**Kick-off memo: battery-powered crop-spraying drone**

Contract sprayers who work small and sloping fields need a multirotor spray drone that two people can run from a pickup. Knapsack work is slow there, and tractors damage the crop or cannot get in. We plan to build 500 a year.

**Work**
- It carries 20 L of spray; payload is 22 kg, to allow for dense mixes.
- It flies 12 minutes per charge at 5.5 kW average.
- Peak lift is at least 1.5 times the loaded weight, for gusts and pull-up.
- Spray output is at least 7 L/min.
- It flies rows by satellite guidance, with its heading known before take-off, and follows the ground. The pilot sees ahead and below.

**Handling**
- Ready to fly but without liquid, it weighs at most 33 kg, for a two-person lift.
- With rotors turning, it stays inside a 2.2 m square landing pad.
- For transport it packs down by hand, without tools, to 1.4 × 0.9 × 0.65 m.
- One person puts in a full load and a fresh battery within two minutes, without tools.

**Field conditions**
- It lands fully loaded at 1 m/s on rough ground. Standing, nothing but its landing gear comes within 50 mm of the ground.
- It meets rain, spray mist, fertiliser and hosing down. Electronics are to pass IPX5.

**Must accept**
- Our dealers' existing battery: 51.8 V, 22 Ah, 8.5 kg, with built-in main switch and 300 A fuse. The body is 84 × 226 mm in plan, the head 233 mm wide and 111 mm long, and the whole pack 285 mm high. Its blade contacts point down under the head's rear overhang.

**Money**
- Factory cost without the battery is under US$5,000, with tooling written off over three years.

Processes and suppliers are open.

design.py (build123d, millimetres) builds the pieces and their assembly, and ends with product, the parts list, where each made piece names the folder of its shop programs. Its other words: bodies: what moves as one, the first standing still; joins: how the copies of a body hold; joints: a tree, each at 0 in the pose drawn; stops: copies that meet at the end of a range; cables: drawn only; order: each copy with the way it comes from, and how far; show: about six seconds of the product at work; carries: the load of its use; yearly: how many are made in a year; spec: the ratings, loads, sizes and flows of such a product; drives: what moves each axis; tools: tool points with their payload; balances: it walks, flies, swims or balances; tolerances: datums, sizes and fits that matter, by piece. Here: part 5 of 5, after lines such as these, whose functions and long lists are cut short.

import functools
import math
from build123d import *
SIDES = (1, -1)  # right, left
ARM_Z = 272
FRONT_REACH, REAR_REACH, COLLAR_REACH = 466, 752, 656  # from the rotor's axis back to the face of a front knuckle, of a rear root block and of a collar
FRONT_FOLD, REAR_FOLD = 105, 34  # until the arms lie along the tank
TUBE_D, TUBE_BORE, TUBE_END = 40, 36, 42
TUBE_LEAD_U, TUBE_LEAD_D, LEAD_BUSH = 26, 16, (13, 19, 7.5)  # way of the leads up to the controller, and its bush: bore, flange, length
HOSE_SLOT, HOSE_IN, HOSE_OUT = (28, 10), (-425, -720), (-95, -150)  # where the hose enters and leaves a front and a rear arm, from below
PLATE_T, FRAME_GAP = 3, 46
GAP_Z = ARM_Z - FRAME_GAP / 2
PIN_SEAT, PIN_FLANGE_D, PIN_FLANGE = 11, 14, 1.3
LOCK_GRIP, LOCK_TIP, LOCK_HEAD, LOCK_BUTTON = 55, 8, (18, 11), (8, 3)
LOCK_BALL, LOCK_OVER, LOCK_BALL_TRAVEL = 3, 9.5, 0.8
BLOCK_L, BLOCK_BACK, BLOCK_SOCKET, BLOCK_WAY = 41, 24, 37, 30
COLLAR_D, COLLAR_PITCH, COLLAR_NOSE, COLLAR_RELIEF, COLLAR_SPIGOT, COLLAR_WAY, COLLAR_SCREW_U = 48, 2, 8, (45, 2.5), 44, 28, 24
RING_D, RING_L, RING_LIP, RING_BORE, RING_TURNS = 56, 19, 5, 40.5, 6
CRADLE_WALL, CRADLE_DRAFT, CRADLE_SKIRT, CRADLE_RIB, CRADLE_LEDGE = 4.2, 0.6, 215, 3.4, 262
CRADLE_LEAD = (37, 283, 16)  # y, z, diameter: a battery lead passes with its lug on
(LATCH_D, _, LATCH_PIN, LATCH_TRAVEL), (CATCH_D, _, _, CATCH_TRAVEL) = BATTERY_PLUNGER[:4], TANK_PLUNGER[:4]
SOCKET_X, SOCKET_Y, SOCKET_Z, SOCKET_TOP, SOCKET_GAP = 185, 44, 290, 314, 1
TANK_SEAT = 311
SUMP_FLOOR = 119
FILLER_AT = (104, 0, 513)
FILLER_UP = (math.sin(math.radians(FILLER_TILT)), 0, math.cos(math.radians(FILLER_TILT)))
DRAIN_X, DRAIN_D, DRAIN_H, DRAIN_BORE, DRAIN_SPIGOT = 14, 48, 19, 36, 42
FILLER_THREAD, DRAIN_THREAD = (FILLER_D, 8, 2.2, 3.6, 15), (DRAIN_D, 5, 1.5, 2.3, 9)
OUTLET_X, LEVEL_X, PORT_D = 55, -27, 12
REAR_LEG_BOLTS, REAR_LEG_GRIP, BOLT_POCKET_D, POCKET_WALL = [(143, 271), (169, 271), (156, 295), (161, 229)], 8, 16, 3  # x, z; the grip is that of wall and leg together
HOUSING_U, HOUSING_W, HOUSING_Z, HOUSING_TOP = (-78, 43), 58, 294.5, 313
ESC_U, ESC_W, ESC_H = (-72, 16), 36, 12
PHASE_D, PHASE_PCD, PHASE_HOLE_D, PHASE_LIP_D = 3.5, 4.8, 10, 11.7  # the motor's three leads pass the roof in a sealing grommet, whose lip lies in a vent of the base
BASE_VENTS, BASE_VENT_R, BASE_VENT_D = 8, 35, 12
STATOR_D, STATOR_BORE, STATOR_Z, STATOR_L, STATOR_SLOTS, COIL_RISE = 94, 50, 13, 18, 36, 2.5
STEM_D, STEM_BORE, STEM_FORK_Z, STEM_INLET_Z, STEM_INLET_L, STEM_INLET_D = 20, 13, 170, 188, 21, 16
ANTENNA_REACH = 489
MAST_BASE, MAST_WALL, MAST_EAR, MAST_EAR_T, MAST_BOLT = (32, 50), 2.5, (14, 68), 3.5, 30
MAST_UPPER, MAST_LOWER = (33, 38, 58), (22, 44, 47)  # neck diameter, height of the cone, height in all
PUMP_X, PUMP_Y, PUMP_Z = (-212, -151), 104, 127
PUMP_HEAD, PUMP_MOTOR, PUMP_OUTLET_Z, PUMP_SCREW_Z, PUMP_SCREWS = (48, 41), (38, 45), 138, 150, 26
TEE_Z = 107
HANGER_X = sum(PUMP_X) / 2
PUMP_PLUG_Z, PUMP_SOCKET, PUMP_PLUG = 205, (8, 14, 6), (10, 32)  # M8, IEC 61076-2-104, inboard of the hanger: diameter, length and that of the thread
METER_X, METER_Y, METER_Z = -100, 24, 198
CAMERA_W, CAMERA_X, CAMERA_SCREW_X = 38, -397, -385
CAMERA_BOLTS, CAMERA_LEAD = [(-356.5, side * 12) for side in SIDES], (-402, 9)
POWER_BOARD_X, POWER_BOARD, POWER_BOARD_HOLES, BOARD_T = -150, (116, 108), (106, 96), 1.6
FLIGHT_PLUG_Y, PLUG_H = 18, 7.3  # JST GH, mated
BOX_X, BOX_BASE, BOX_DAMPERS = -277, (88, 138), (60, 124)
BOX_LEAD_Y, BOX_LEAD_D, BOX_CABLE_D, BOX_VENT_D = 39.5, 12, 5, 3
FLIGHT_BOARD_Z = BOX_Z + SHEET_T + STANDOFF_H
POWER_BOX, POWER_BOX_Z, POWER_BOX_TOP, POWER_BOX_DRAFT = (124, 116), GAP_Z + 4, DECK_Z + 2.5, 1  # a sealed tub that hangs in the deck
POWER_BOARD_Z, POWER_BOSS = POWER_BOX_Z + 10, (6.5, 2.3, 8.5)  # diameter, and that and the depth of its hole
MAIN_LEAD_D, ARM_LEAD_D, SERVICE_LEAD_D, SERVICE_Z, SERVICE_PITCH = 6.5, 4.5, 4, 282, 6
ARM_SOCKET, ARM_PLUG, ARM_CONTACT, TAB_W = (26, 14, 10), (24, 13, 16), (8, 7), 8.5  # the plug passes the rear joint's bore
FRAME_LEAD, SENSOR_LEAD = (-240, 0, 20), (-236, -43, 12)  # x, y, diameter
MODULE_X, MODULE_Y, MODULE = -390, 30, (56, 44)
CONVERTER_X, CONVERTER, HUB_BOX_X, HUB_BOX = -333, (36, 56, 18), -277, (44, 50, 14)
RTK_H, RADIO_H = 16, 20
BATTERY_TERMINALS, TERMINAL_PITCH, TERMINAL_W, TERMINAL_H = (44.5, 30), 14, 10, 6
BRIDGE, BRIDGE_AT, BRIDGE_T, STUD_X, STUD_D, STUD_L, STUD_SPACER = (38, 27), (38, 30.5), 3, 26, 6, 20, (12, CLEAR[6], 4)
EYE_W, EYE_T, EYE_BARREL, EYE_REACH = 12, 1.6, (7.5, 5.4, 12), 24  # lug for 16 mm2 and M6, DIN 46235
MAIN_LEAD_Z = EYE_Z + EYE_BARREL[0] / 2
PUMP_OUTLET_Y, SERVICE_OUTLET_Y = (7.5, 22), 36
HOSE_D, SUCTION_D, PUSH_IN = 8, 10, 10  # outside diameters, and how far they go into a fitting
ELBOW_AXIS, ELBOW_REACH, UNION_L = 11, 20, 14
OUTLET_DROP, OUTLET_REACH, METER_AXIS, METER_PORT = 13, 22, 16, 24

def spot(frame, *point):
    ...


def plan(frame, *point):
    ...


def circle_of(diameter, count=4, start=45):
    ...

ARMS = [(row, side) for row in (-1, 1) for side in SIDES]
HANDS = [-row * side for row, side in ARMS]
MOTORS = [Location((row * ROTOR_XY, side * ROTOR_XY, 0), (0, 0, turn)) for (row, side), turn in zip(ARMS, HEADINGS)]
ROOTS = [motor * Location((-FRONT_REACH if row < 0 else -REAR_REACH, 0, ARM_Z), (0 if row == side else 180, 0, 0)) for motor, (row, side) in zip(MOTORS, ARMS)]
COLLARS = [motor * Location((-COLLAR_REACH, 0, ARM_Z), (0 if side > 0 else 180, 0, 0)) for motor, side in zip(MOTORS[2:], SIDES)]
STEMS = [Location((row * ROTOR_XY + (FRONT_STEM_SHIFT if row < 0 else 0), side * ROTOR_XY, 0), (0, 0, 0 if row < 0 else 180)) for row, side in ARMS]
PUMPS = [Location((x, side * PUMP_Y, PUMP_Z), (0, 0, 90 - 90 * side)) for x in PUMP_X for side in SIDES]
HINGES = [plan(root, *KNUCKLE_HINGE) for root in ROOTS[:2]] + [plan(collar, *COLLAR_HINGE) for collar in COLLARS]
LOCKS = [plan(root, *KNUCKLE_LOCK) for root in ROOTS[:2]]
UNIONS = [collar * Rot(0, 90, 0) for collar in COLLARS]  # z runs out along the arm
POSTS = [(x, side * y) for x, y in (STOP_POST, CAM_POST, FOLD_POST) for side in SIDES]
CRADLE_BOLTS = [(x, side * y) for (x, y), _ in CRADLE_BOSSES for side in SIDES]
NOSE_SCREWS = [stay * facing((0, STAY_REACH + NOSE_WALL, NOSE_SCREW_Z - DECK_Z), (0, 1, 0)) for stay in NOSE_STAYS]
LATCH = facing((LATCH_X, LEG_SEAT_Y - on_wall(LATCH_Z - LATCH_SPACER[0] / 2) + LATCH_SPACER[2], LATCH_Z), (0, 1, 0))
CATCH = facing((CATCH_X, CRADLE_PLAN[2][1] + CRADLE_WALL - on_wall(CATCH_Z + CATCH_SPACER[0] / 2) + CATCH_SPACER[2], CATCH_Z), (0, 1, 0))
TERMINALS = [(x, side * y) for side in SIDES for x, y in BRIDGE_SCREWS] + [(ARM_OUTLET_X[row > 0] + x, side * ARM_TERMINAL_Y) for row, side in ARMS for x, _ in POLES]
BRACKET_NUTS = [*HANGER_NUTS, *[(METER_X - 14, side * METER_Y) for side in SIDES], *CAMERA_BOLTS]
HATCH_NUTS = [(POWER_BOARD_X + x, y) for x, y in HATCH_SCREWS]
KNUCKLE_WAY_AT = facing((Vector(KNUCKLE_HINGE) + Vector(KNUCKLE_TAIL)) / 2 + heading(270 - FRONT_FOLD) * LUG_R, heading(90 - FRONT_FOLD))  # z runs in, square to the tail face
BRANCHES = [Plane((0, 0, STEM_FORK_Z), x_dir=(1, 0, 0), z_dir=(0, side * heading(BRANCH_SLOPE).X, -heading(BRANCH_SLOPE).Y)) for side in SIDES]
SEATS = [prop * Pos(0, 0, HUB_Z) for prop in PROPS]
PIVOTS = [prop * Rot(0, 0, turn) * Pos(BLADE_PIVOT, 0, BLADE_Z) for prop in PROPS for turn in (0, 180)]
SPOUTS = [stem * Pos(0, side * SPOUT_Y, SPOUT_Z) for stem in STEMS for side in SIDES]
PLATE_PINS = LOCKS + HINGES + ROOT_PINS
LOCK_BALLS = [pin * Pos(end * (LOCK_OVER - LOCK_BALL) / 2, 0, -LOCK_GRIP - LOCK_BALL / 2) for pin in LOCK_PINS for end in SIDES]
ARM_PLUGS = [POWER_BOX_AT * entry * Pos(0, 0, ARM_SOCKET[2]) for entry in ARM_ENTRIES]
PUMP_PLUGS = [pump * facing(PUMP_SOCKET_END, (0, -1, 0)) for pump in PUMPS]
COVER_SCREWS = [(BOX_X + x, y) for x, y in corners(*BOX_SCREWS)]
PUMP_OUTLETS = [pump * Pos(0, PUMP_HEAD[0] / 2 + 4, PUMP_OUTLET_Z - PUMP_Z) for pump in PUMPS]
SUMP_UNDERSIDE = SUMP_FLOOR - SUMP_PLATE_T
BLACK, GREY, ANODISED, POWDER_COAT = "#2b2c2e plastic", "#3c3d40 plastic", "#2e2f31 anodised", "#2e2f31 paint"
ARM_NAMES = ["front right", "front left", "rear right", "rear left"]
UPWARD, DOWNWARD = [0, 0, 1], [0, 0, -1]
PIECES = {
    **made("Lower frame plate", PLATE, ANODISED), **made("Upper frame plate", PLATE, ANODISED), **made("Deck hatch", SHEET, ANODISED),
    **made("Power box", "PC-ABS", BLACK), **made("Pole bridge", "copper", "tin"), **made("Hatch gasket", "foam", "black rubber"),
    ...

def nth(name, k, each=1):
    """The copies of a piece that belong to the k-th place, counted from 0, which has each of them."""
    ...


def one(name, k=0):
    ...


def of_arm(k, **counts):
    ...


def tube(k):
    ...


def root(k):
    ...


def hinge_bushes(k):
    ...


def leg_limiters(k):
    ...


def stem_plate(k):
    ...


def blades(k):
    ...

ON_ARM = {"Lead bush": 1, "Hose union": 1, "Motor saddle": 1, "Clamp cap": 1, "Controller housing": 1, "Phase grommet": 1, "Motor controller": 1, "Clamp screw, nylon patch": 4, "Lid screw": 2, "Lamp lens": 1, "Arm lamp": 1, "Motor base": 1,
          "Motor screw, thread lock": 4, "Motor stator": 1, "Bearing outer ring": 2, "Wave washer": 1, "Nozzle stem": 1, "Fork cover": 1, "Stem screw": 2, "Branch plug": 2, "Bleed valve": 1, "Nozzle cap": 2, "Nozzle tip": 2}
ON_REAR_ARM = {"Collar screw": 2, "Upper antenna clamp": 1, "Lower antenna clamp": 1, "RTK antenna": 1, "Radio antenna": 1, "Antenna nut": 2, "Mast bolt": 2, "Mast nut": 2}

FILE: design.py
ON_ROTOR = {"Motor bell": 1, "Motor shaft": 1, "Motor magnet ring": 1, "Bearing inner ring": 2, "Bearing spacer": 1, "Shaft washer": 1, "Shaft screw, thread lock": 1, "Propeller hub": 1,
            "Hub screw, thread lock": 4, "Hub plate": 1, "Blade sleeve": 2, "Friction washer": 4, "Blade spring": 2, "Blade bolt, thread lock": 2}
ON_TANK = [one(name) for name in ("Tank", "Filler neck", "Drain neck", "Filler strainer", "Cap keeper ring", "Sump plate", "Tank outlet", "Level switch")]
BODIES = {"frame": ["Lower frame plate-1"], "tank": ON_TANK + nth("Port seal", 0, 2) + nth("Port boss", 0, 2), "battery": ["Battery-1"], "battery latch": ["Battery latch pin-1"], "tank latch": ["Tank latch pin-1"],
          "filler cap": ["Filler cap-1", "Cap vent-1", "Filler gasket-1"], "drain cap": ["Drain cap-1", "Drain gasket-1"]}
CLOSURES = {"Filler": (FILLER_THREAD[1], FILLER_AT, FILLER_UP), "Drain": (DRAIN_THREAD[1], (DRAIN_X, 0, SUMP_FLOOR), DOWNWARD)}
JOINTS = [{"name": "tank latch", "type": "slide", "on": "frame", "moves": "tank latch", "at": list(CATCH.position), "axis": [0, 1, 0], "range": [0, CATCH_TRAVEL], "holds_by": ["Tank latch pin-1", "Tank latch body-1"]},
          {"name": "tank lift", "type": "slide", "on": "frame", "moves": "tank", "at": [0, 0, TANK_SEAT], "axis": UPWARD, "range": [0, 240], "comes_out": True, "after": {"tank latch": CATCH_TRAVEL},
           "holds_by": ["Tank latch pin-1", "Tank-1"]},
          {"name": "battery latch", "type": "slide", "on": "frame", "moves": "battery latch", "at": list(LATCH.position), "axis": [0, 1, 0], "range": [0, LATCH_TRAVEL], "holds_by": ["Battery latch pin-1", "Battery latch body-1"]},
          {"name": "battery lift", "type": "slide", "on": "frame", "moves": "battery", "at": [128, 0, CRADLE_LEDGE], "axis": UPWARD, "range": [0, 240], "comes_out": True,
           "after": {"tank latch": CATCH_TRAVEL, "tank lift": 240, "battery latch": LATCH_TRAVEL}, "holds_by": ["Battery latch pin-1", "Battery-1"]},
          *[{"name": f"{name.lower()} cap", "type": "screw", "on": "tank", "moves": f"{name.lower()} cap", "at": list(at), "axis": list(way), "pitch": lead, "range": [0, 2 * 360], "comes_out": True,
             "holds_by": [one(f"{name} gasket"), one(f"{name} neck")]} for name, (lead, at, way) in CLOSURES.items()]]
# Under pads, vent and tail lamp "glue" is their adhesive back, and under modules and controllers heat-conducting tape; "press" on a pump's elbow is a push-in joint
JOINS = [["Filler neck-1", "Tank-1", "weld"], ["Drain neck-1", "Tank-1", "weld"], ["Tail lamp-1", "Battery socket-1", "glue"], ["Cap vent-1", "Filler cap-1", "snap"], ["Frame grommet-1", "Lower frame plate-1", "snap"],
         ["Plate grommet-1", "Lower frame plate-1", "snap"], ["Camera grommet-1", "Lower frame plate-1", "snap"], ["Filler gasket-1", "Filler cap-1", "snap"], ["Drain gasket-1", "Drain cap-1", "snap"],
         ["Cap keeper ring-1", "Tank-1", "rests"], *[[boss, "Tank-1", "weld"] for boss in nth("Port boss", 0, 2)], *[[grommet, "Power box-1", "snap"] for grommet in nth("Entry grommet", 0, 2) + nth("Main lead grommet", 0, 2)],
         *[[one("Clinch nut M4", k), plate, "press"] for k, plate in enumerate(["Lower frame plate-1"] * len(BRACKET_NUTS) + nth("Nose stay", 0, 2))],
         *[[one("Clinch nut M3", k), plate, "press"] for k, plate in enumerate(["Upper frame plate-1"] * len(HATCH_NUTS) + ["Electronics box base-1"] * len(COVER_SCREWS))],
         *[[terminal, "Power board-1", "solder"] for terminal in nth("Board terminal", 0, len(TERMINALS))], *[[one("Pole stud", k), one("Pole bridge", k), "press"] for k in range(2)],
         *[[post, "Electronics box base-1", "press"] for post in nth("Blind standoff", 0, 4)], ["Box vent-1", "Electronics box base-1", "glue"], ["Box vent-2", "Power box-1", "glue"],
         *[[damper, plate, "snap"] for damper in nth("Box damper", 0, 4) for plate in ("Upper frame plate-1", "Electronics box base-1")],
         *[[limiter, "Cradle-1", "press"] for limiter in nth("Cradle limiter", 0, 8) + nth("Rear leg limiter", 0, 8)],
         *[[limiter, one(f"{ARM_NAMES[k].capitalize()} leg"), "press"] for k in range(2) for limiter in leg_limiters(k)],
         *[[tie, "Cradle-1", "tie"] for tie in nth("Lead tie", 0, 6)], *[[foot, "Upper frame plate-1", "glue"] for foot in nth("Tank pad", 0, 4)],
         *[[one(name), "Lower frame plate-1", "glue"] for name in ("RTK receiver", "Radio link", "Power converter", "Bus hub")],
         *[[one("Foot", k), one(f"{name.capitalize()} leg"), "glue"] for k, name in enumerate(ARM_NAMES)]]
STOPS, DRIVES = [{"joint": f"{name.lower()} lift", "at": 0, "between": [one(name), "Cradle-1"]} for name in ("Tank", "Battery")], []
LOCK_PULL = LOCK_GRIP + LOCK_TIP - PIN_FLANGE - PLATE_T + 0.5
BLADE_FOLD = (114, 131)  # backward and forward, until the blade meets the other's root
STOWED_BLADES = [{f"{name} blade {n}": angle * side for n, angle in ((1, -93), (2, 87))} for name, (_, side) in zip(ARM_NAMES, ARMS)]  # along the arm, clear of the tank
PRESSED = [{f"{name} lock ball {n}": LOCK_BALL_TRAVEL for n in (1, 2)} for name in ARM_NAMES[:2]]

RELEASED = [{**pressed, f"{name} lock": LOCK_PULL} for name, pressed in zip(ARM_NAMES, PRESSED)] + [{f"{name} lock": 360 * RING_TURNS} for name in ARM_NAMES[2:]]
UNLOCKED = [{**released, **stowed} for released, stowed in zip(RELEASED, STOWED_BLADES)]
for k, (name, (row, side)) in enumerate(zip(ARM_NAMES, ARMS)):
    arm, rotor, fold = f"{name} arm", f"{name} rotor", f"{name} fold"
    BODIES[arm] = [root(k), tube(k), stem_plate(k), *hinge_bushes(k), *of_arm(k, **ON_ARM), *(nth("Cross bolt", k, 2) if row < 0 else of_arm(k - 2, **ON_REAR_ARM))]
    BODIES[rotor], BODIES[f"{name} pump rotor"] = of_arm(k, **ON_ROTOR), nth("Pump rotor", k)
    lock = BODIES[f"{name} lock"] = nth("Arm lock pin", k) if row < 0 else [one("Arm lock ring", k - 2), one("Drag ring", k - 2)]
    first = {**UNLOCKED[k], **UNLOCKED[k + 2], f"{ARM_NAMES[k + 2]} fold": REAR_FOLD} if row < 0 else UNLOCKED[k]
    JOINTS += [{"name": fold, "type": "hinge", "on": "frame", "moves": arm, "at": [*HINGES[k], ARM_Z], "axis": [0, 0, -side], "range": [0, FRONT_FOLD if row < 0 else REAR_FOLD], "after": first,
                "holds_by": [lock[0], hinge_bushes(k)[1] if row < 0 else root(k)]},
               {"name": rotor, "type": "hinge", "on": arm, "moves": rotor, "at": list(SEATS[k].position), "axis": [0, 0, HANDS[k]]},
               {"name": f"{name} pump", "type": "hinge", "on": "frame", "moves": f"{name} pump rotor", "at": list(spot(PUMPS[k], 0, 0, PUMP_HEAD[1])), "axis": UPWARD}]
    if row < 0:
        JOINTS.append({"name": f"{name} lock", "type": "slide", "on": "frame", "moves": f"{name} lock", "at": [*LOCKS[k], ARM_Z], "axis": UPWARD, "range": [0, LOCK_PULL], "comes_out": True, "after": PRESSED[k],
                       "holds_by": [one("Arm lock ball", 2 * k), one("Plate bush", k)]})
        STOPS.append({"joint": f"{name} lock", "at": 0, "between": [lock[0], one("Plate bush", len(PLATE_PINS) + k)]})
        for n, (joint, ball) in enumerate(zip(PRESSED[k], nth("Arm lock ball", k, 2))):
            BODIES[joint] = [ball]
            JOINTS.append({"name": joint, "type": "slide", "on": f"{name} lock", "moves": joint, "at": list(LOCK_BALLS[2 * k + n].position), "axis": [-SIDES[n], 0, 0], "range": [0, LOCK_BALL_TRAVEL], "holds_by": [ball, lock[0]]})
    else:
        JOINTS.append({"name": f"{name} lock", "type": "screw", "on": "frame", "moves": f"{name} lock", "at": list(UNIONS[k - 2].position), "axis": list(-UNIONS[k - 2].z_axis.direction), "pitch": COLLAR_PITCH,
                       "range": [0, 360 * RING_TURNS], "comes_out": True, "holds_by": [lock[1], one("Rear root tube", k - 2)]})
        STOPS.append({"joint": f"{name} lock", "at": 0, "between": [lock[0], one("Root ferrule", k - 2)]})
    for n, (blade, bush) in enumerate(zip(blades(k), nth("Blade bush", k, 2))):
        BODIES[f"{name} blade {n + 1}"] = [blade, bush]
        JOINS.append([blade, bush, "overmould"])
        JOINTS.append({"name": f"{name} blade {n + 1}", "type": "hinge", "on": rotor, "moves": f"{name} blade {n + 1}", "at": list(PIVOTS[2 * k + n].position), "axis": UPWARD,
                       "range": [-BLADE_FOLD[HANDS[k] < 0], BLADE_FOLD[HANDS[k] > 0]], "holds_by": [one("Friction washer", 4 * k + 2 * n), blade]})
    STOPS += [{"joint": fold, "at": 0, "between": [root(k), one("Post buffer", k) if row < 0 else one("Root ferrule", k - 2)]},
              {"joint": fold, "at": FRONT_FOLD if row < 0 else REAR_FOLD, "between": [root(k), one("Side panel", k) if row < 0 else one("Frame post", k + 2)]}]
    # The motor gives 5.4 N m for good in its propeller's wash (22 kPa in its air gap, 57 A). With a full tank a rotor lifts 121 N at about 2700 rpm with 4.9 N m.
    # At its peak, 8.8 N m (92 A), it lifts 220 N at 3700 rpm with dry blades and 4000 with wet ones: the four lift 1.8 times the loaded weight. The controller allows no more than 4200 rpm, as in a dive.
    DRIVES += [{"joint": rotor, "by": [one("Motor stator", k), one("Motor magnet ring", k)], "rated": 5.4, "peak": 8.8, "speed": 4200 * 6},
               {"joint": f"{name} pump", "by": [one("Pump", k), one("Pump rotor", k)], "rated": 0.1, "peak": 0.2, "speed": 3000 * 6}]
    JOINS += [[tube(k), root(k), "glue"], [one("Post buffer", k), one("Frame post", k), "press"],
              [one("Motor controller", k), one("Motor saddle", k), "glue"], [one("Lead bush", k), one("Motor saddle", k), "press"], [one("Phase grommet", k), one("Controller housing", k), "snap"],
              [one("Lamp lens", k), tube(k), "glue"], [one("Arm lamp", k), one("Lamp lens", k), "glue"], [one("Motor stator", k), one("Motor base", k), "glue"],
              [one("Motor magnet ring", k), one("Motor bell", k), "press"], [one("Motor shaft", k), one("Motor bell", k), "press"], [one("Bearing outer ring", 2 * k + 1), one("Motor base", k), "press"],
              *[[bush, root(k), "press"] for bush in hinge_bushes(k)],
              [one("Fork cover", k), one("Nozzle stem", k), "weld"], [one("Pump elbow", k), one("Pump", k), "press"], [one("Pump elbow", k), one("Pump tee", k % 2), "press"]]
for k in range(2):
    JOINS += [[one("Rear root tube", k), one("Root block", k), "glue"], [one("Root ferrule", k), one("Rear root tube", k), "glue"], [one("Box grommet", k), "Electronics box base-1", "snap"],
              *[[bush, ("Lower frame plate-1", "Upper frame plate-1")[k], "press"] for bush in nth("Plate bush", k, len(PLATE_PINS))]]


def put(names, way=None, travel=40):
    step = {"put": [names] if isinstance(names, str) else list(names)}
    return {**step, "from": [round(v, 4) for v in way], "travel": travel} if way else step


def group(name, *steps):
    return {"group": name, "steps": list(steps)}


def axis_of(place, *way):
    return spot(place, *way) - place.position


def bushed(knuckle, bushes, place):
    return [put(knuckle), put(bushes[:len(bushes) // 2], axis_of(place, 0, 0, 1)), put(bushes[len(bushes) // 2:], axis_of(place, 0, 0, -1))]


def arm_steps(k):
    """Builds one arm aside: motor, lamp, nozzle stem, and all of them onto the tube. It slides in between the plates and is pinned at once."""
    name, out, along = ARM_NAMES[k], axis_of(MOTORS[k], 1, 0, 0), axis_of(ROOTS[k], 0, 1, 0)
    c = lambda piece, each=1: nth(piece, k, each)
    bearings = list(zip(c("Bearing outer ring", 2), c("Bearing inner ring", 2)))
    steps = [
        group(f"{name} bell", put(c("Motor bell")), put(c("Motor shaft"), UPWARD, 50), put(c("Motor magnet ring"), DOWNWARD, 50)),
        group(f"{name} motor", put(c("Motor base")), put(bearings[1], DOWNWARD), put(c("Motor stator"), UPWARD), put(f"@{name} bell", UPWARD, 50), put(c("Bearing spacer"), DOWNWARD), put(bearings[0], DOWNWARD),
              put(c("Shaft washer"), DOWNWARD), put(c("Shaft screw, thread lock"), DOWNWARD), put(c("Wave washer"), DOWNWARD),
              group(f"{name} housing", put(c("Controller housing")), put(c("Phase grommet"), UPWARD)), put(f"@{name} housing", DOWNWARD), put(c("Motor screw, thread lock", 4), DOWNWARD),
              group(f"{name} controller", put(c("Motor saddle")), put(c("Motor controller") + c("Lead bush"), UPWARD)), put(f"@{name} controller", DOWNWARD), put(c("Lid screw", 2), DOWNWARD)),
        group(f"{name} lamp", put(c("Lamp lens")), put(c("Arm lamp"), -out)),
        group(f"{name} stem", put(c("Nozzle stem")), put(c("Fork cover"), axis_of(STEMS[k], 1, 0, 0)), *[put(plug, axis_of(STEMS[k], *branch.z_dir)) for plug, branch in zip(c("Branch plug", 2), BRANCHES)],
              put(c("Hose union"), axis_of(STEMS[k], 1, 0, 0)), put(stem_plate(k), UPWARD), put(c("Stem screw", 2), UPWARD)),
    ]
    arm = [*bushed(root(k), hinge_bushes(k), ROOTS[k] if k < 2 else COLLARS[k - 2]), put(tube(k), out, 70),
           *([put(c("Cross bolt", 2), along, 70)] if k < 2 else [put(screw, axis_of(COLLARS[k - 2], 0, side, 0)) for screw, side in zip(nth("Collar screw", k - 2, 2), SIDES)]), put(f"@{name} lamp", out),
           put(f"@{name} motor", UPWARD), put(c("Clamp cap"), DOWNWARD), put(f"@{name} stem", DOWNWARD), put(c("Clamp screw, nylon patch", 4), DOWNWARD, 62), put(c("Bleed valve"), DOWNWARD),
           *[put(pair, DOWNWARD) for pair in zip(c("Nozzle cap", 2), c("Nozzle tip", 2))]]
    if k >= 2:
        for n, (half, antenna, way) in enumerate((("Upper", "RTK", 1), ("Lower", "Radio", -1))):
            steps.append(group(f"{name} {antenna} mast", put(one(f"{half} antenna clamp", k - 2)), put(one(f"{antenna} antenna", k - 2), [0, 0, way]), put(one("Antenna nut", 2 * (k - 2) + n), [0, 0, -way], 70)))
            arm.append(put(f"@{name} {antenna} mast", [0, 0, way]))
        arm += [put(nth("Mast bolt", k - 2, 2), UPWARD), put(nth("Mast nut", k - 2, 2), DOWNWARD)]
        return [*steps, group(f"{name} arm", *arm), {**put(f"@{name} arm", out, 90), "aside": {copy: list(-out * COLLAR_PITCH * RING_TURNS) for copy in BODIES[f"{name} lock"]}}, *pinned(k)]
    return [*steps, group(f"{name} arm", *arm), put(f"@{name} arm", out, 110), *pinned(k),
            {**put(c("Arm lock pin") + c("Arm lock ball", 2), UPWARD, 70), "aside": {ball: [-end * LOCK_BALL_TRAVEL, 0, 0] for ball, end in zip(c("Arm lock ball", 2), SIDES)}}]


def pinned(k, each=1):
    return [put(nth("Hinge pin", k, each), UPWARD, 60), put(nth("Pin washer", k, each), DOWNWARD, 15), put(nth("Pin screw, thread lock", k, each), DOWNWARD, 15)]


def root_steps(k):
    """Builds the fixed root of a rear arm. Its ring goes onto the tube before the ferrule."""
    name, out, (ring, seal) = ARM_NAMES[k], axis_of(MOTORS[k], 1, 0, 0), BODIES[f"{ARM_NAMES[k]} lock"]
    return [group(f"{name} ring", put(ring), put(seal, -out)),
            group(f"{name} root", put(one("Root block", k - 2)), put(one("Rear root tube", k - 2), out, 60), put(nth("Cross bolt", k, 2), axis_of(ROOTS[k], 0, 1, 0), 70), put(f"@{name} ring", out),
                  put(one("Root ferrule", k - 2), out, 70), *[put(screw, axis_of(COLLARS[k - 2], 0, side, 0)) for screw, side in zip(nth("Collar screw", k, 2), SIDES)]),
            put(f"@{name} root", UPWARD, 80)]


def leg_steps(k):
    """A front leg hangs on three bolts that are driven from above, while a spanner holds each nut in its channel."""
    leg, places = f"{ARM_NAMES[k].capitalize()} leg", range(3 * k, 3 * k + 3)
    return [group(leg, put(one(leg)), put(leg_limiters(k), UPWARD)), put(f"@{leg}", DOWNWARD),
            *[put(one(name, n), [0, -SIDES[k], 0]) for n in places for name in ("Leg washer", "Leg nut")], put([one("Front leg bolt", n) for n in places], UPWARD, 70)]


def pump_steps(k):
    """Builds one twin pump set on its hanger."""
    out, pair = [0, SIDES[k], 0], (k, k + 2)
    inward = [0, -SIDES[k], 0]
    return [group(f"inlet {k}", put(one("Pump tee", k)), put(one("Pump elbow", k), [-1, 0, 0]), put(one("Pump elbow", k + 2), [1, 0, 0])),
            group(f"pumps {k}", put(one("Pump hanger", k)), *[step for n in pair for step in (put([one("Pump", n), one("Pump rotor", n)], out), put(nth("Pump screw", n, 2), inward), put(one("Pump outlet", n), out))],
                  put(f"@inlet {k}", DOWNWARD)),
            put(f"@pumps {k}", DOWNWARD), put(nth("Bracket screw", k, 2), DOWNWARD, 180), put([one("Pump plug", n) for n in pair], inward, 10)]


def propeller_steps(k):
    """A propeller is built and balanced on the bench, and goes onto its motor whole."""
    washers, name = nth("Friction washer", k, 4), f"{ARM_NAMES[k]} propeller"
    return [group(name, put(one("Propeller hub", k)), put(nth("Blade sleeve", k, 2), UPWARD), put(washers[1::2], UPWARD),
                  *[step for blade, bush in zip(blades(k), nth("Blade bush", k, 2)) for step in (group(blade, put(bush), put(blade, UPWARD)), put(f"@{blade}", UPWARD))], put(washers[::2], UPWARD),
                  put(nth("Blade spring", k, 2), UPWARD), put(one("Hub plate", k), UPWARD), put(nth("Blade bolt, thread lock", k, 2), UPWARD)),
            put(f"@{name}", UPWARD), put(nth("Hub screw, thread lock", k, 4), UPWARD)]


def screwed_on(name):
    lead, at, way = CLOSURES[name]
    return {**put(f"@{name.lower()} cap", way), "lead": lead, "at": list(at)}


def both_sides(name, each=1, travel=40):
    return [put(nth(name, k, each), [0, side, 0], travel) for k, side in enumerate(SIDES)]


def bolted_leg(k):
    """A rear leg onto the cradle. The bolts' heads lie inside, clear of the battery."""
    out, inward, each = [0, SIDES[k], 0], [0, -SIDES[k], 0], len(REAR_LEG_BOLTS)
    washers, nuts = nth("Leg washer", 0, 6 + 4 * each)[6:], nth("Leg nut", 0, 6 + 2 * each)[6:]
    inner, outer = (washers[each * n:each * (n + 1)] for n in (k, k + 2))
    return [put(nth("Rear leg limiter", k, each), out), put(one(f"{ARM_NAMES[k + 2].capitalize()} leg"), out), put(inner, inward, 15), put(nth("Rear leg bolt", k, each), inward), put(outer, out), put(nuts[each * k:each * (k + 1)], out)]


# The four pins of the rear roots line the plates up, which are reamed as a pair, before any screw is tight. The battery goes in last but for the tank, switched off.
ORDER = [
    put("Lower frame plate-1"), put(nth("Clinch nut M4", 0, 8), UPWARD), put(nth("Plate bush", 0, len(PLATE_PINS)), DOWNWARD), put(["Frame grommet-1", "Plate grommet-1"], UPWARD), put("Camera grommet-1", DOWNWARD),
    put(["RTK receiver-1", "Radio link-1", "Power converter-1", "Bus hub-1"], UPWARD), put(nth("Side wall", 0, 2), UPWARD), put(nth("Wall screw, thread lock", 1, 4), DOWNWARD), *both_sides("Side panel"), *both_sides("Panel screw", 4),
    group("cradle", put("Cradle-1"), put(nth("Cradle limiter", 0, 8), UPWARD, 90), *bolted_leg(0), *bolted_leg(1), put("Battery socket-1", UPWARD), put(nth("Socket screw", 0, 2), UPWARD), put("Tail lamp-1", [1, 0, 0]),
          put("Latch spacer-1", [0, 1, 0]), put(["Battery latch body-1", "Battery latch pin-1"], [0, 1, 0]),
          put("Latch nut-1", [0, -1, 0]), {"put": nth("Lead tie", 0, 6), "in_place": "tied"}),
    put("@cradle", [1, 0, 0], 200), put(nth("Frame post", 0, len(POSTS)) + nth("Leg block", 0, 2), UPWARD), put(nth("Post buffer", 0, 4), UPWARD, 50), *root_steps(2), *root_steps(3),
    group("power board", put("Power board-1"), put(nth("Board terminal", 0, len(TERMINALS)), UPWARD)), *[group(f"bridge {k}", put(one("Pole bridge", k)), put(one("Pole stud", k), DOWNWARD)) for k in range(2)],
    group("power box", put("Power box-1"), put("Box vent-2", UPWARD, 60), put("@power board", UPWARD, 60), put(nth("Power board screw", 0, 4), UPWARD, 60), put("@bridge 0", UPWARD), put("@bridge 1", UPWARD),
          put(nth("Terminal screw", 0, 8), UPWARD)),
    group("deck", put("Upper frame plate-1"), put(nth("Clinch nut M3", 0, len(HATCH_NUTS)), DOWNWARD), put(nth("Plate bush", 1, len(PLATE_PINS)) + nth("Box damper", 0, 4), UPWARD), put("@power box", UPWARD, 60),
          *[put(one("Arm socket", k), [0, side, 0], 140) for k, (_, side) in enumerate(ARMS)], put(nth("Terminal screw", 1, 8), UPWARD)),
    put("@deck", UPWARD, 130), *pinned(1, 4),
    *[step for k, screw in enumerate(NOSE_SCREWS) for step in (group(f"stay {k}", put(one("Nose stay", k)), put(one("Clinch nut M4", 8 + k), -screw.z_axis.direction, 12)), put(f"@stay {k}", UPWARD))],
    put(nth("Wall screw, thread lock", 0, 4), UPWARD), put(nth("Frame bolt", 0, len(CRADLE_BOLTS + POSTS)), UPWARD, 70), put(nth("Frame nut", 0, len(CRADLE_BOLTS + POSTS)), DOWNWARD), *leg_steps(0), *leg_steps(1),
    put(nth("Foot", 0, 4), DOWNWARD),
    *[step for k in range(4) for step in arm_steps(k)],
    put("Tank latch nut-1", [0, -1, 0]), put("Tank latch spacer-1", [0, 1, 0], 70), put(["Tank latch body-1", "Tank latch pin-1"], [0, 1, 0], 70),
    *[{"put": nth("Arm plug", k), "path": [[0, side * 13, 0], [0, 0, 60]]} for k, (_, side) in enumerate(ARMS)],
    put(nth("Pole spacer", 0, 2), UPWARD), put(nth("Battery lead lug", 0, 2), UPWARD), put(nth("Pole nut", 0, 2), UPWARD),
    put(nth("Entry grommet", 0, 2), [1, 0, 0], 8), put(nth("Main lead grommet", 0, 2), [1, 0, 0], 8),
    put("Hatch gasket-1", UPWARD), put("Deck hatch-1", UPWARD), put(nth("Hatch screw", 0, len(HATCH_NUTS)), UPWARD), put(nth("Tank pad", 0, 4), UPWARD),
    put("Flow meter bracket-1", DOWNWARD), put(nth("Bracket screw", 2, 2), DOWNWARD, 70), put(nth("Flow meter", 0, 2), [-1, 0, 0]), put(nth("Sensor screw", 2, 4), [1, 0, 0]),
    *pump_steps(0), *pump_steps(1), put("Height radar-1", DOWNWARD, 60), *both_sides("Sensor screw", 4, travel=15),
    group("flight controller", put("Electronics box base-1"), put(nth("Clinch nut M3", 2, 4) + nth("Blind standoff", 0, 4), DOWNWARD), put([*nth("Box grommet", 0, 2), "Box vent-1"], UPWARD),
          put("Flight controller board-1", UPWARD), put(nth("Board screw", 0, 4), UPWARD), put("Electronics box gasket-1", UPWARD), put("Electronics box cover-1", UPWARD), put(nth("Cover screw", 0, 4), UPWARD)),
    put("@flight controller", UPWARD),
    put("Nose cover-1", [-1, 0, 0], 260), *[put(one("Nose screw, nylon patch", k), screw.z_axis.direction, 12) for k, screw in enumerate(NOSE_SCREWS)],
    group("cameras", put("Camera bracket-1"), put(["Forward camera-1", "Downward camera-1"], [-1, 0, 0]), *both_sides("Camera screw", 4)), put("@cameras", DOWNWARD), put(nth("Camera bracket screw", 0, 2), DOWNWARD, 80),
    *[step for k in range(4) for step in propeller_steps(k)], {**put("Battery-1", UPWARD, 240), "aside": {"Battery latch pin-1": [0, LATCH_TRAVEL, 0]}},
    group("filler cap", put("Filler cap-1"), put("Cap vent-1", FILLER_UP), put("Filler gasket-1", -Vector(FILLER_UP))), group("drain cap", put("Drain cap-1"), put("Drain gasket-1", UPWARD)),
    group("tank", put("Tank-1"), put("Filler neck-1", FILLER_UP), put(["Drain neck-1", *nth("Port boss", 0, 2)], DOWNWARD), put("Sump plate-1", DOWNWARD), put(nth("Port seal", 0, 2), DOWNWARD),
          put(["Tank outlet-1", "Level switch-1"], DOWNWARD, 50), screwed_on("Drain"), put("Cap keeper ring-1", FILLER_UP, 50), put("Filler strainer-1", FILLER_UP, 140), screwed_on("Filler")),
    {**put("@tank", UPWARD, 240), "aside": {"Tank latch pin-1": [0, CATCH_TRAVEL, 0]}},
]

RED, LEAD, HOSE = "red rubber", "black rubber", GREY
BEND = 3.2  # radius of a cable's bends, in diameters
PLUGS_X, PLUGS_TOP, SHEATH_X = POWER_BOARD_X - POWER_BOARD[0] / 2 + 9, POWER_BOARD_Z + BOARD_T + 9.8, POWER_BOARD_X - POWER_BOX[0] / 2 + 5  # JST XH, mated
HUB_TOP, HUB_BACK = GAP_Z + HUB_BOX[2], HUB_BOX_X + HUB_BOX[0] / 2
SLACK_LOOP = [(-217.5, 98.5), (-217.5, 50), (-246.5, 50), (-246.5, 71)]  # between the plates: 80 mm for the fold of a front arm, which takes 45
SLACK_WAVE = [(-594, 0), (-479, 0), *[(-450 + 50 * n, 11 * (-1) ** n) for n in range(7)], (-110, 0)]  # u, v in a rear arm's tube: 25 mm for its fold, which takes 20
COAX_WAVE = [(-740 + 30 * n, 8 * (-1) ** n) for n in range(8)]  # 25 mm likewise; the hose has 40 in its bow under the frame
GROMMET_WAYS = [(FRAME_LEAD[0] + x, y) for x, y in circle_of(9.2, 6, 30)]


def cable(d, finish, *runs):
    """Each run is a body and the corners of the way on it."""
    turns = [(body, Vector(at)) for body, *points in runs for at in points]
    ways = [(b - a).normalized() for (_, a), (_, b) in zip(turns, turns[1:])]
    through = [(*turns[0], ways[0])]
    for (body, at), before, after in zip(turns[1:], ways, ways[1:]):
        cut = BEND * d * math.tan(math.radians(before.get_angle(after)) / 2)
        through += [(body, at - before * cut, before), (body, at + after * cut, after)] if cut > 1 else [(body, at, after)]
    return {"d": d, "finish": finish, "through": [[body, [round(v, 2) for v in at], [round(v, 3) for v in way]] for body, at, way in (*through, (*turns[-1], ways[-1]))]}


def on_frame(d, finish, *points, side=1):
    return cable(d, finish, ("frame", *[(x, side * y, z) for x, y, z in points]))


def past_battery(rise):
    """From the socket along the cradle's wall, through its ties and through its front, on the right side."""
    way = [(SOCKET_X, 36, 303), (SOCKET_X, 122.8, 305), (78, 122.8, 301), (57, 103.6, 281), (-6.6, 103.8, 281), (-66.3, CRADLE_LEAD[0], MAIN_LEAD_Z)]
    return [(x, y, z + rise) for x, y, z in way]


def arm_cables(k):
    (row, side), arm = ARMS[k], f"{ARM_NAMES[k]} arm"
    tail = -REAR_REACH - BLOCK_L

    def along(u, v, z):
        return spot(MOTORS[k], u, side * v, z)

    def into_arm(z, *start, wave=SLACK_WAVE):
        """The runs from the frame through the knuckle and over the hinge."""
        start = [(x, side * y, height) for x, y, height in start]
        if row < 0:
            return [("frame", *start, *[(x, side * y, z) for x, y in SLACK_LOOP]), (arm, *[(*plan(ROOTS[k] * KNUCKLE_WAY_AT, 0, 0, depth), z) for depth in (-16, 22)], along(40 - FRONT_REACH, 0, z))]
        fixed, moving = ([along(u, v, z) for u, v in wave if (u > -COLLAR_REACH) == beyond] for beyond in (False, True))
        return [("frame", *start, along(tail - 4, 0, z), along(tail + 25, 0, z), *fixed), (arm, *moving)]

    def to_controller(v):
        return arm, along(-70, v, ARM_Z - 1), along(TUBE_LEAD_U, v, ARM_Z - 1), along(TUBE_LEAD_U, v, HOUSING_Z + 7), along(ESC_U[1] - 5, v, HOUSING_Z + 7)

    cables = []
    for colour, end, z in ((RED, 1, ARM_Z - 2.5), (LEAD, -1, ARM_Z + 2.2)):
        x, y, height = spot(ARM_PLUGS[k], end * TERMINAL_PITCH / 2, 0, ARM_PLUG[2])
        start = [(x, abs(y), height), (x, SLACK_LOOP[0][1], z)]
        cables.append(cable(ARM_LEAD_D, colour, *into_arm(z, *start), to_controller(4.1 * end)))
    signal = [(HUB_BACK - 5, 9, HUB_TOP), (HUB_BACK - 5, 9, 291), (-226, 72, 291), (-192, 72, 289), (-192, SLACK_LOOP[0][1], ARM_Z + 7)] if row < 0 else [(HUB_BACK - 5, 14, HUB_TOP), (HUB_BACK - 5, 14, 280), (-250, 46, 284), (-218, 66, 283), (-160, 66, 284)]
    cables.append(cable(3, LEAD, *into_arm(ARM_Z + 6.3, *signal), to_controller(0)))
    cables += [cable(PHASE_D, LEAD, (arm, along(u - BASE_VENT_R, v, HOUSING_Z + ESC_H), along(u - BASE_VENT_R, v, HOUSING_TOP + STATOR_Z - COIL_RISE))) for u, v in circle_of(PHASE_PCD, 3, 0)]
    cables.append(cable(2, LEAD, (arm, along(ESC_U[1], 0, HOUSING_Z + 10), along(TUBE_LEAD_U + 5, 0, HOUSING_Z + 10), along(TUBE_LEAD_U + 5, 0, ARM_Z), along(TUBE_END + 1, 0, ARM_Z))))
    if row > 0:
        for end, top, stud in ((1, GAP_Z + RTK_H, MAST_UPPER[2]), (-1, GAP_Z + RADIO_H, MAST_LOWER[2])):
            x, y, z = MODULE_X + 18 - 4 * side * end, end * side * MODULE_Y + 10, ARM_Z + 10 + 1.05 * end
            start = [(x, y, top), (x, y, 284 + 2 * side), (-325, 64 + 1.5 * end, 286), (-200, 68 + 1.5 * end, 286), (-160, 70 + 1.5 * end, 286)]
            cables.append(cable(2, LEAD, *into_arm(z, *start, wave=COAX_WAVE), (arm, along(-ANTENNA_REACH - 12, 4 - 4 * end, z), along(-ANTENNA_REACH, 2.5 - 2.5 * end, z),
                                                                                along(-ANTENNA_REACH, 0, ARM_Z + end * (stud - MAST_WALL - 6)))))
    mouth = spot(PUMP_OUTLETS[k], 0, ELBOW_AXIS, ELBOW_REACH - PUSH_IN)
    enter, leave, floor = HOSE_IN[row > 0], HOSE_OUT[row > 0], ARM_Z - 10
    way_in, way_out = [along(enter - 38, 0, floor - 31), along(enter + 16, 0, floor)], [along(leave - 16, 0, floor), along(leave + 36, 0, floor - 30)]
    inlet = [spot(STEMS[k], STEM_INLET_L + UNION_L + x, 0, STEM_INLET_Z) for x in (30, -PUSH_IN)]
    if row < 0:
        runs = [("frame", mouth, mouth + Vector(0, 0, 52), mouth + Vector(-28, side * 25, 68)), (arm, *way_in, *way_out, *inlet)]
    else:
        runs = [("frame", mouth, mouth + Vector(0, 0, 57), *way_in), (arm, along(60 - COLLAR_REACH, 0, floor + 1), along(-ANTENNA_REACH, 8, floor), *way_out, *inlet)]
    return cables + [cable(HOSE_D, HOSE, *runs)]


def out_of_box(n, side=1):
    """A sheath through a way of the grommet in the power box's front wall; the ways are counted from its middle outward."""
    y = side * (PUMP_OUTLET_Y[1] + n * SERVICE_PITCH)
    return (SHEATH_X, y, SERVICE_Z), (SHEATH_X - 13, y, SERVICE_Z)


def loose_wires(n, y, side):
    """From the end of that sheath to their plug on the board."""
    start = out_of_box(n)[0]
    return on_frame(1.5, LEAD, start, *[(SHEATH_X + 4, *start[1:])] * bool(n), (PLUGS_X, y, SERVICE_Z), (PLUGS_X, y, PLUGS_TOP), side=side)


def side_cables(side):
    """What runs on the right side, or its mirror image."""
    outer, middle, inner = (GROMMET_WAYS[k] for k in (2, 1, 0))
    meter_x, low, plug = METER_X - METER_AXIS, SUMP_UNDERSIDE - OUTLET_DROP, FLIGHT_BOARD_Z + BOARD_T + PLUG_H
    cables = [on_frame(MAIN_LEAD_D, RED if side > 0 else LEAD, *past_battery(0), (POWER_BOARD_X + STUD_X + EYE_REACH, CRADLE_LEAD[0], MAIN_LEAD_Z), side=side),
              on_frame(BOX_CABLE_D, LEAD, (HUB_BOX_X - 14, 6, HUB_TOP), (HUB_BOX_X - 14, 6, 281), (BOX_X, BOX_LEAD_Y, 284), (BOX_X, BOX_LEAD_Y, FLIGHT_BOARD_Z), side=side),
              on_frame(2.5, LEAD, (BOX_X, BOX_LEAD_Y, FLIGHT_BOARD_Z), (BOX_X, BOX_LEAD_Y, plug + 8.5), (BOX_X, FLIGHT_PLUG_Y, plug + 8.5), (BOX_X, FLIGHT_PLUG_Y, plug), side=side),
              on_frame(3, LEAD, (meter_x, METER_Y, METER_Z + 14), (meter_x, METER_Y, 236), (-200, 40, 236), (-254, 24, 222), (*outer, 226), (*outer, HUB_TOP - 2), (HUB_BACK, outer[1] + 3, HUB_TOP - 2), side=side),
              on_frame(SUCTION_D, HOSE, (OUTLET_X, OUTLET_REACH - PUSH_IN, low), (OUTLET_X, 58, low), (-60, 58, low), (meter_x, METER_Y, 124), (meter_x, METER_Y, METER_Z - METER_PORT + PUSH_IN), side=side),
              on_frame(SUCTION_D, HOSE, (meter_x - METER_PORT + PUSH_IN, METER_Y, METER_Z), (HANGER_X, METER_Y, METER_Z), (HANGER_X, 36, TEE_Z), (HANGER_X, PUMP_Y - 20 + PUSH_IN, TEE_Z), side=side)]
    for n, way, k, z in ((-1, inner, 2, 228), (0, middle, 0, 222)):
        cables.append(on_frame(SERVICE_LEAD_D, LEAD, *out_of_box(n), (*way, SERVICE_Z - 4), (*way, z), *[spot(PUMP_PLUGS[k], 0, 0, PUMP_PLUG[1] - PUMP_SOCKET[2] + more) for more in (13, 0)], side=side))
    return cables + [loose_wires(n, y, side) for n, y in zip((-1, 0, 1), (*PUMP_OUTLET_Y, SERVICE_OUTLET_Y))]

CABLES = [*[lead for k in range(4) for lead in arm_cables(k)], *side_cables(1), *side_cables(-1),
          on_frame(3, LEAD, *past_battery(5.2), (-80, CRADLE_LEAD[0], MAIN_LEAD_Z + 5.2), (-80, 62, 288), (-222, 62, 288), (HUB_BACK - 3, 21, 276), (HUB_BACK - 3, 21, HUB_TOP)),
          on_frame(1.5, LEAD, (SOCKET_X + 16, 30, 308), (SOCKET_X + 16, 44, 308), (SOCKET_X + 6, 44, 308), (SOCKET_X + 6, 35, 308), side=-1),
          on_frame(4, LEAD, (HANGER_X, 0, 122), (HANGER_X, 0, 170), (FRAME_LEAD[0], 0, 205), (FRAME_LEAD[0], 0, 278), (HUB_BOX_X + 6, 0, 278), (HUB_BOX_X + 6, 0, HUB_TOP)),
          on_frame(3, LEAD, (LEVEL_X, 0, SUMP_UNDERSIDE - 10), (LEVEL_X, 0, SUMP_UNDERSIDE - 21), (-46, 0, SUMP_UNDERSIDE - 21), (-67, 0, 132), (-69, 0, 205), (-85, -50, 232), (-205, -50, 232), (*SENSOR_LEAD[:2], 232),
                   (*SENSOR_LEAD[:2], 274), (HUB_BOX_X + 6, -21, 274), (HUB_BOX_X + 6, -21, HUB_TOP)),
          on_frame(SERVICE_LEAD_D, LEAD, *out_of_box(1), (-226, 34, 259), (-290, 34, 259), (CONVERTER_X + CONVERTER[0] / 2, 20, 258)),
          on_frame(SERVICE_LEAD_D, LEAD, *out_of_box(1, -1), (HUB_BACK - 4, -21, SERVICE_Z), (HUB_BACK - 4, -21, HUB_TOP)),
          on_frame(4, LEAD, (CONVERTER_X + CONVERTER[0] / 2, 0, 256), (HUB_BOX_X - HUB_BOX[0] / 2, 0, 256)),
          *[on_frame(3, LEAD, (HUB_BOX_X - 14, HUB_BOX[1] / 2, 253), (HUB_BOX_X - 14, 43, 253), (MODULE_X + MODULE[0] / 2, 43, 253), side=side) for side in SIDES],
          on_frame(3, LEAD, (CAMERA_LEAD[0], 0, 233), (CAMERA_LEAD[0], 0, 282), (CAMERA_LEAD[0], -22.5, 282), (CAMERA_LEAD[0], -22.5, GAP_Z + RADIO_H)),
          on_frame(3, LEAD, (CAMERA_X + 18, 0, 190), (CAMERA_X + 29, 0, 190), (CAMERA_X + 29, 0, 214), (CAMERA_X + 18, 0, 214))]

RUNNING = {f"{name} {part}": 1440 for name in ARM_NAMES for part in ("rotor", "pump")}
OPENED = {joint: value for moves in UNLOCKED for joint, value in moves.items()}
FOLDS = {f"{name} fold": FRONT_FOLD if row < 0 else REAR_FOLD for name, (row, _) in zip(ARM_NAMES, ARMS)}

product = {
    "name": "Four-rotor crop-spraying drone, 20 L",
    "yearly": 500,
    "pieces": PIECES,
    "bodies": BODIES,
    "joins": JOINS,
    "joints": JOINTS,
    "stops": STOPS,
    "tolerances": {"together": [["Lower frame plate", "Upper frame plate"]]},
    "drives": DRIVES,
    "tools": [{"on": "Tank-1", "at": [0, 0, TANK_SEAT + 70], "payload_kg": 22}],
    "balances": True,
    # Rails. 51.8 V: battery, 106 A over a flight, 130 A with a full tank, 310 A for seconds at the rotors' peak, through its main switch and slow fuse, the anti-spark socket
    #   and two 6 AWG leads, each bolted by its lug to a bridge over four 85 A terminals of the power board in its sealed box.
    #   12 V 5 A and 5 V 3 A: power converter, fed from a fused outlet of that board; both go to the bus hub.
    # Rotor motors: each has its own 80 A controller (three phase leads), fed by a 10 AWG pair that plugs into a 100 A socket on two 85 A terminals: 33 A with a full tank, 78 A at the peak. The controller
    #   limits it; there is no fuse yet, so a shorted lead could catch fire: each must get one that only a short can blow, as a blown one drops the aircraft. These leads are ETFE in a braided sleeve. A four-core lead from
    #   the hub brings it CAN and the 12 V that it passes on to the arm's lamp. They have no brake or encoder, and there is no fan.
    # Pumps: 0.7 A each, driver inside; a four-core lead from a fused outlet of the power board carries supply and CAN, and plugs into the pump.
    # On the hub: flight controller (two leads), RTK receiver and radio (each with two antenna leads), height radar, two flow meters, level switch,
    #   the power board's current and voltage signals, and the battery's data lead, which also feeds the tail lamp. Both cameras are on the radio.
    # An arm or a pump is unplugged with the power box shut. A controller's leads end in bullets, which pass the lead bush. These, and the plugs of the signal and antenna leads, are left off
    # Stop: the handset's motor stop cuts the controllers over CAN. The button on the battery's back opens its main switch and isolates everything; tank and battery are changed with it off.
    # Hoses: 10 mm from the tank's outlet through a flow meter to each pump tee; 8 mm from each pump through its arm's tube to the nozzle stem.
    #   The two quick couplings at the outlet, which shut on both sides, and the level switch's plug come off before the tank is lifted.
    "cables": CABLES,
    "order": ORDER,
    "show": [{"move": RUNNING, "seconds": 3, "steady": True}, {"move": {joint: value for pressed in PRESSED for joint, value in pressed.items()}, "seconds": 0.2}, {"move": OPENED, "seconds": 1},
             {"move": dict(list(FOLDS.items())[2:]), "seconds": 0.7}, {"move": dict(list(FOLDS.items())[:2]), "seconds": 1.3}],
    "carries": [{"on": ["Tank-1"], "newtons": 216}],
    "spec": {"grams": 27500, "volts": 51.8, "watts": 5500, "run_hours": 0.2, "use": "outdoor, wet",  # 19 kg and the 8.5 kg battery
             "loads": [{"in": "Tank-1", "bar": 0.04}, *[{"on": one("Motor base", k), "newtons": 220, "way": UPWARD} for k in (0, 2)]],  # a full tank's head, and a rotor's peak lift
             "flows": [{"of": "water", "bar": 4, "in": list(spot(STEMS[0], STEM_INLET_L + UNION_L - 2, 0, STEM_INLET_Z)), "out": list(spot(spout, 0, 0, -7)), "bore": 3} for spout in SPOUTS[:2]]},
}
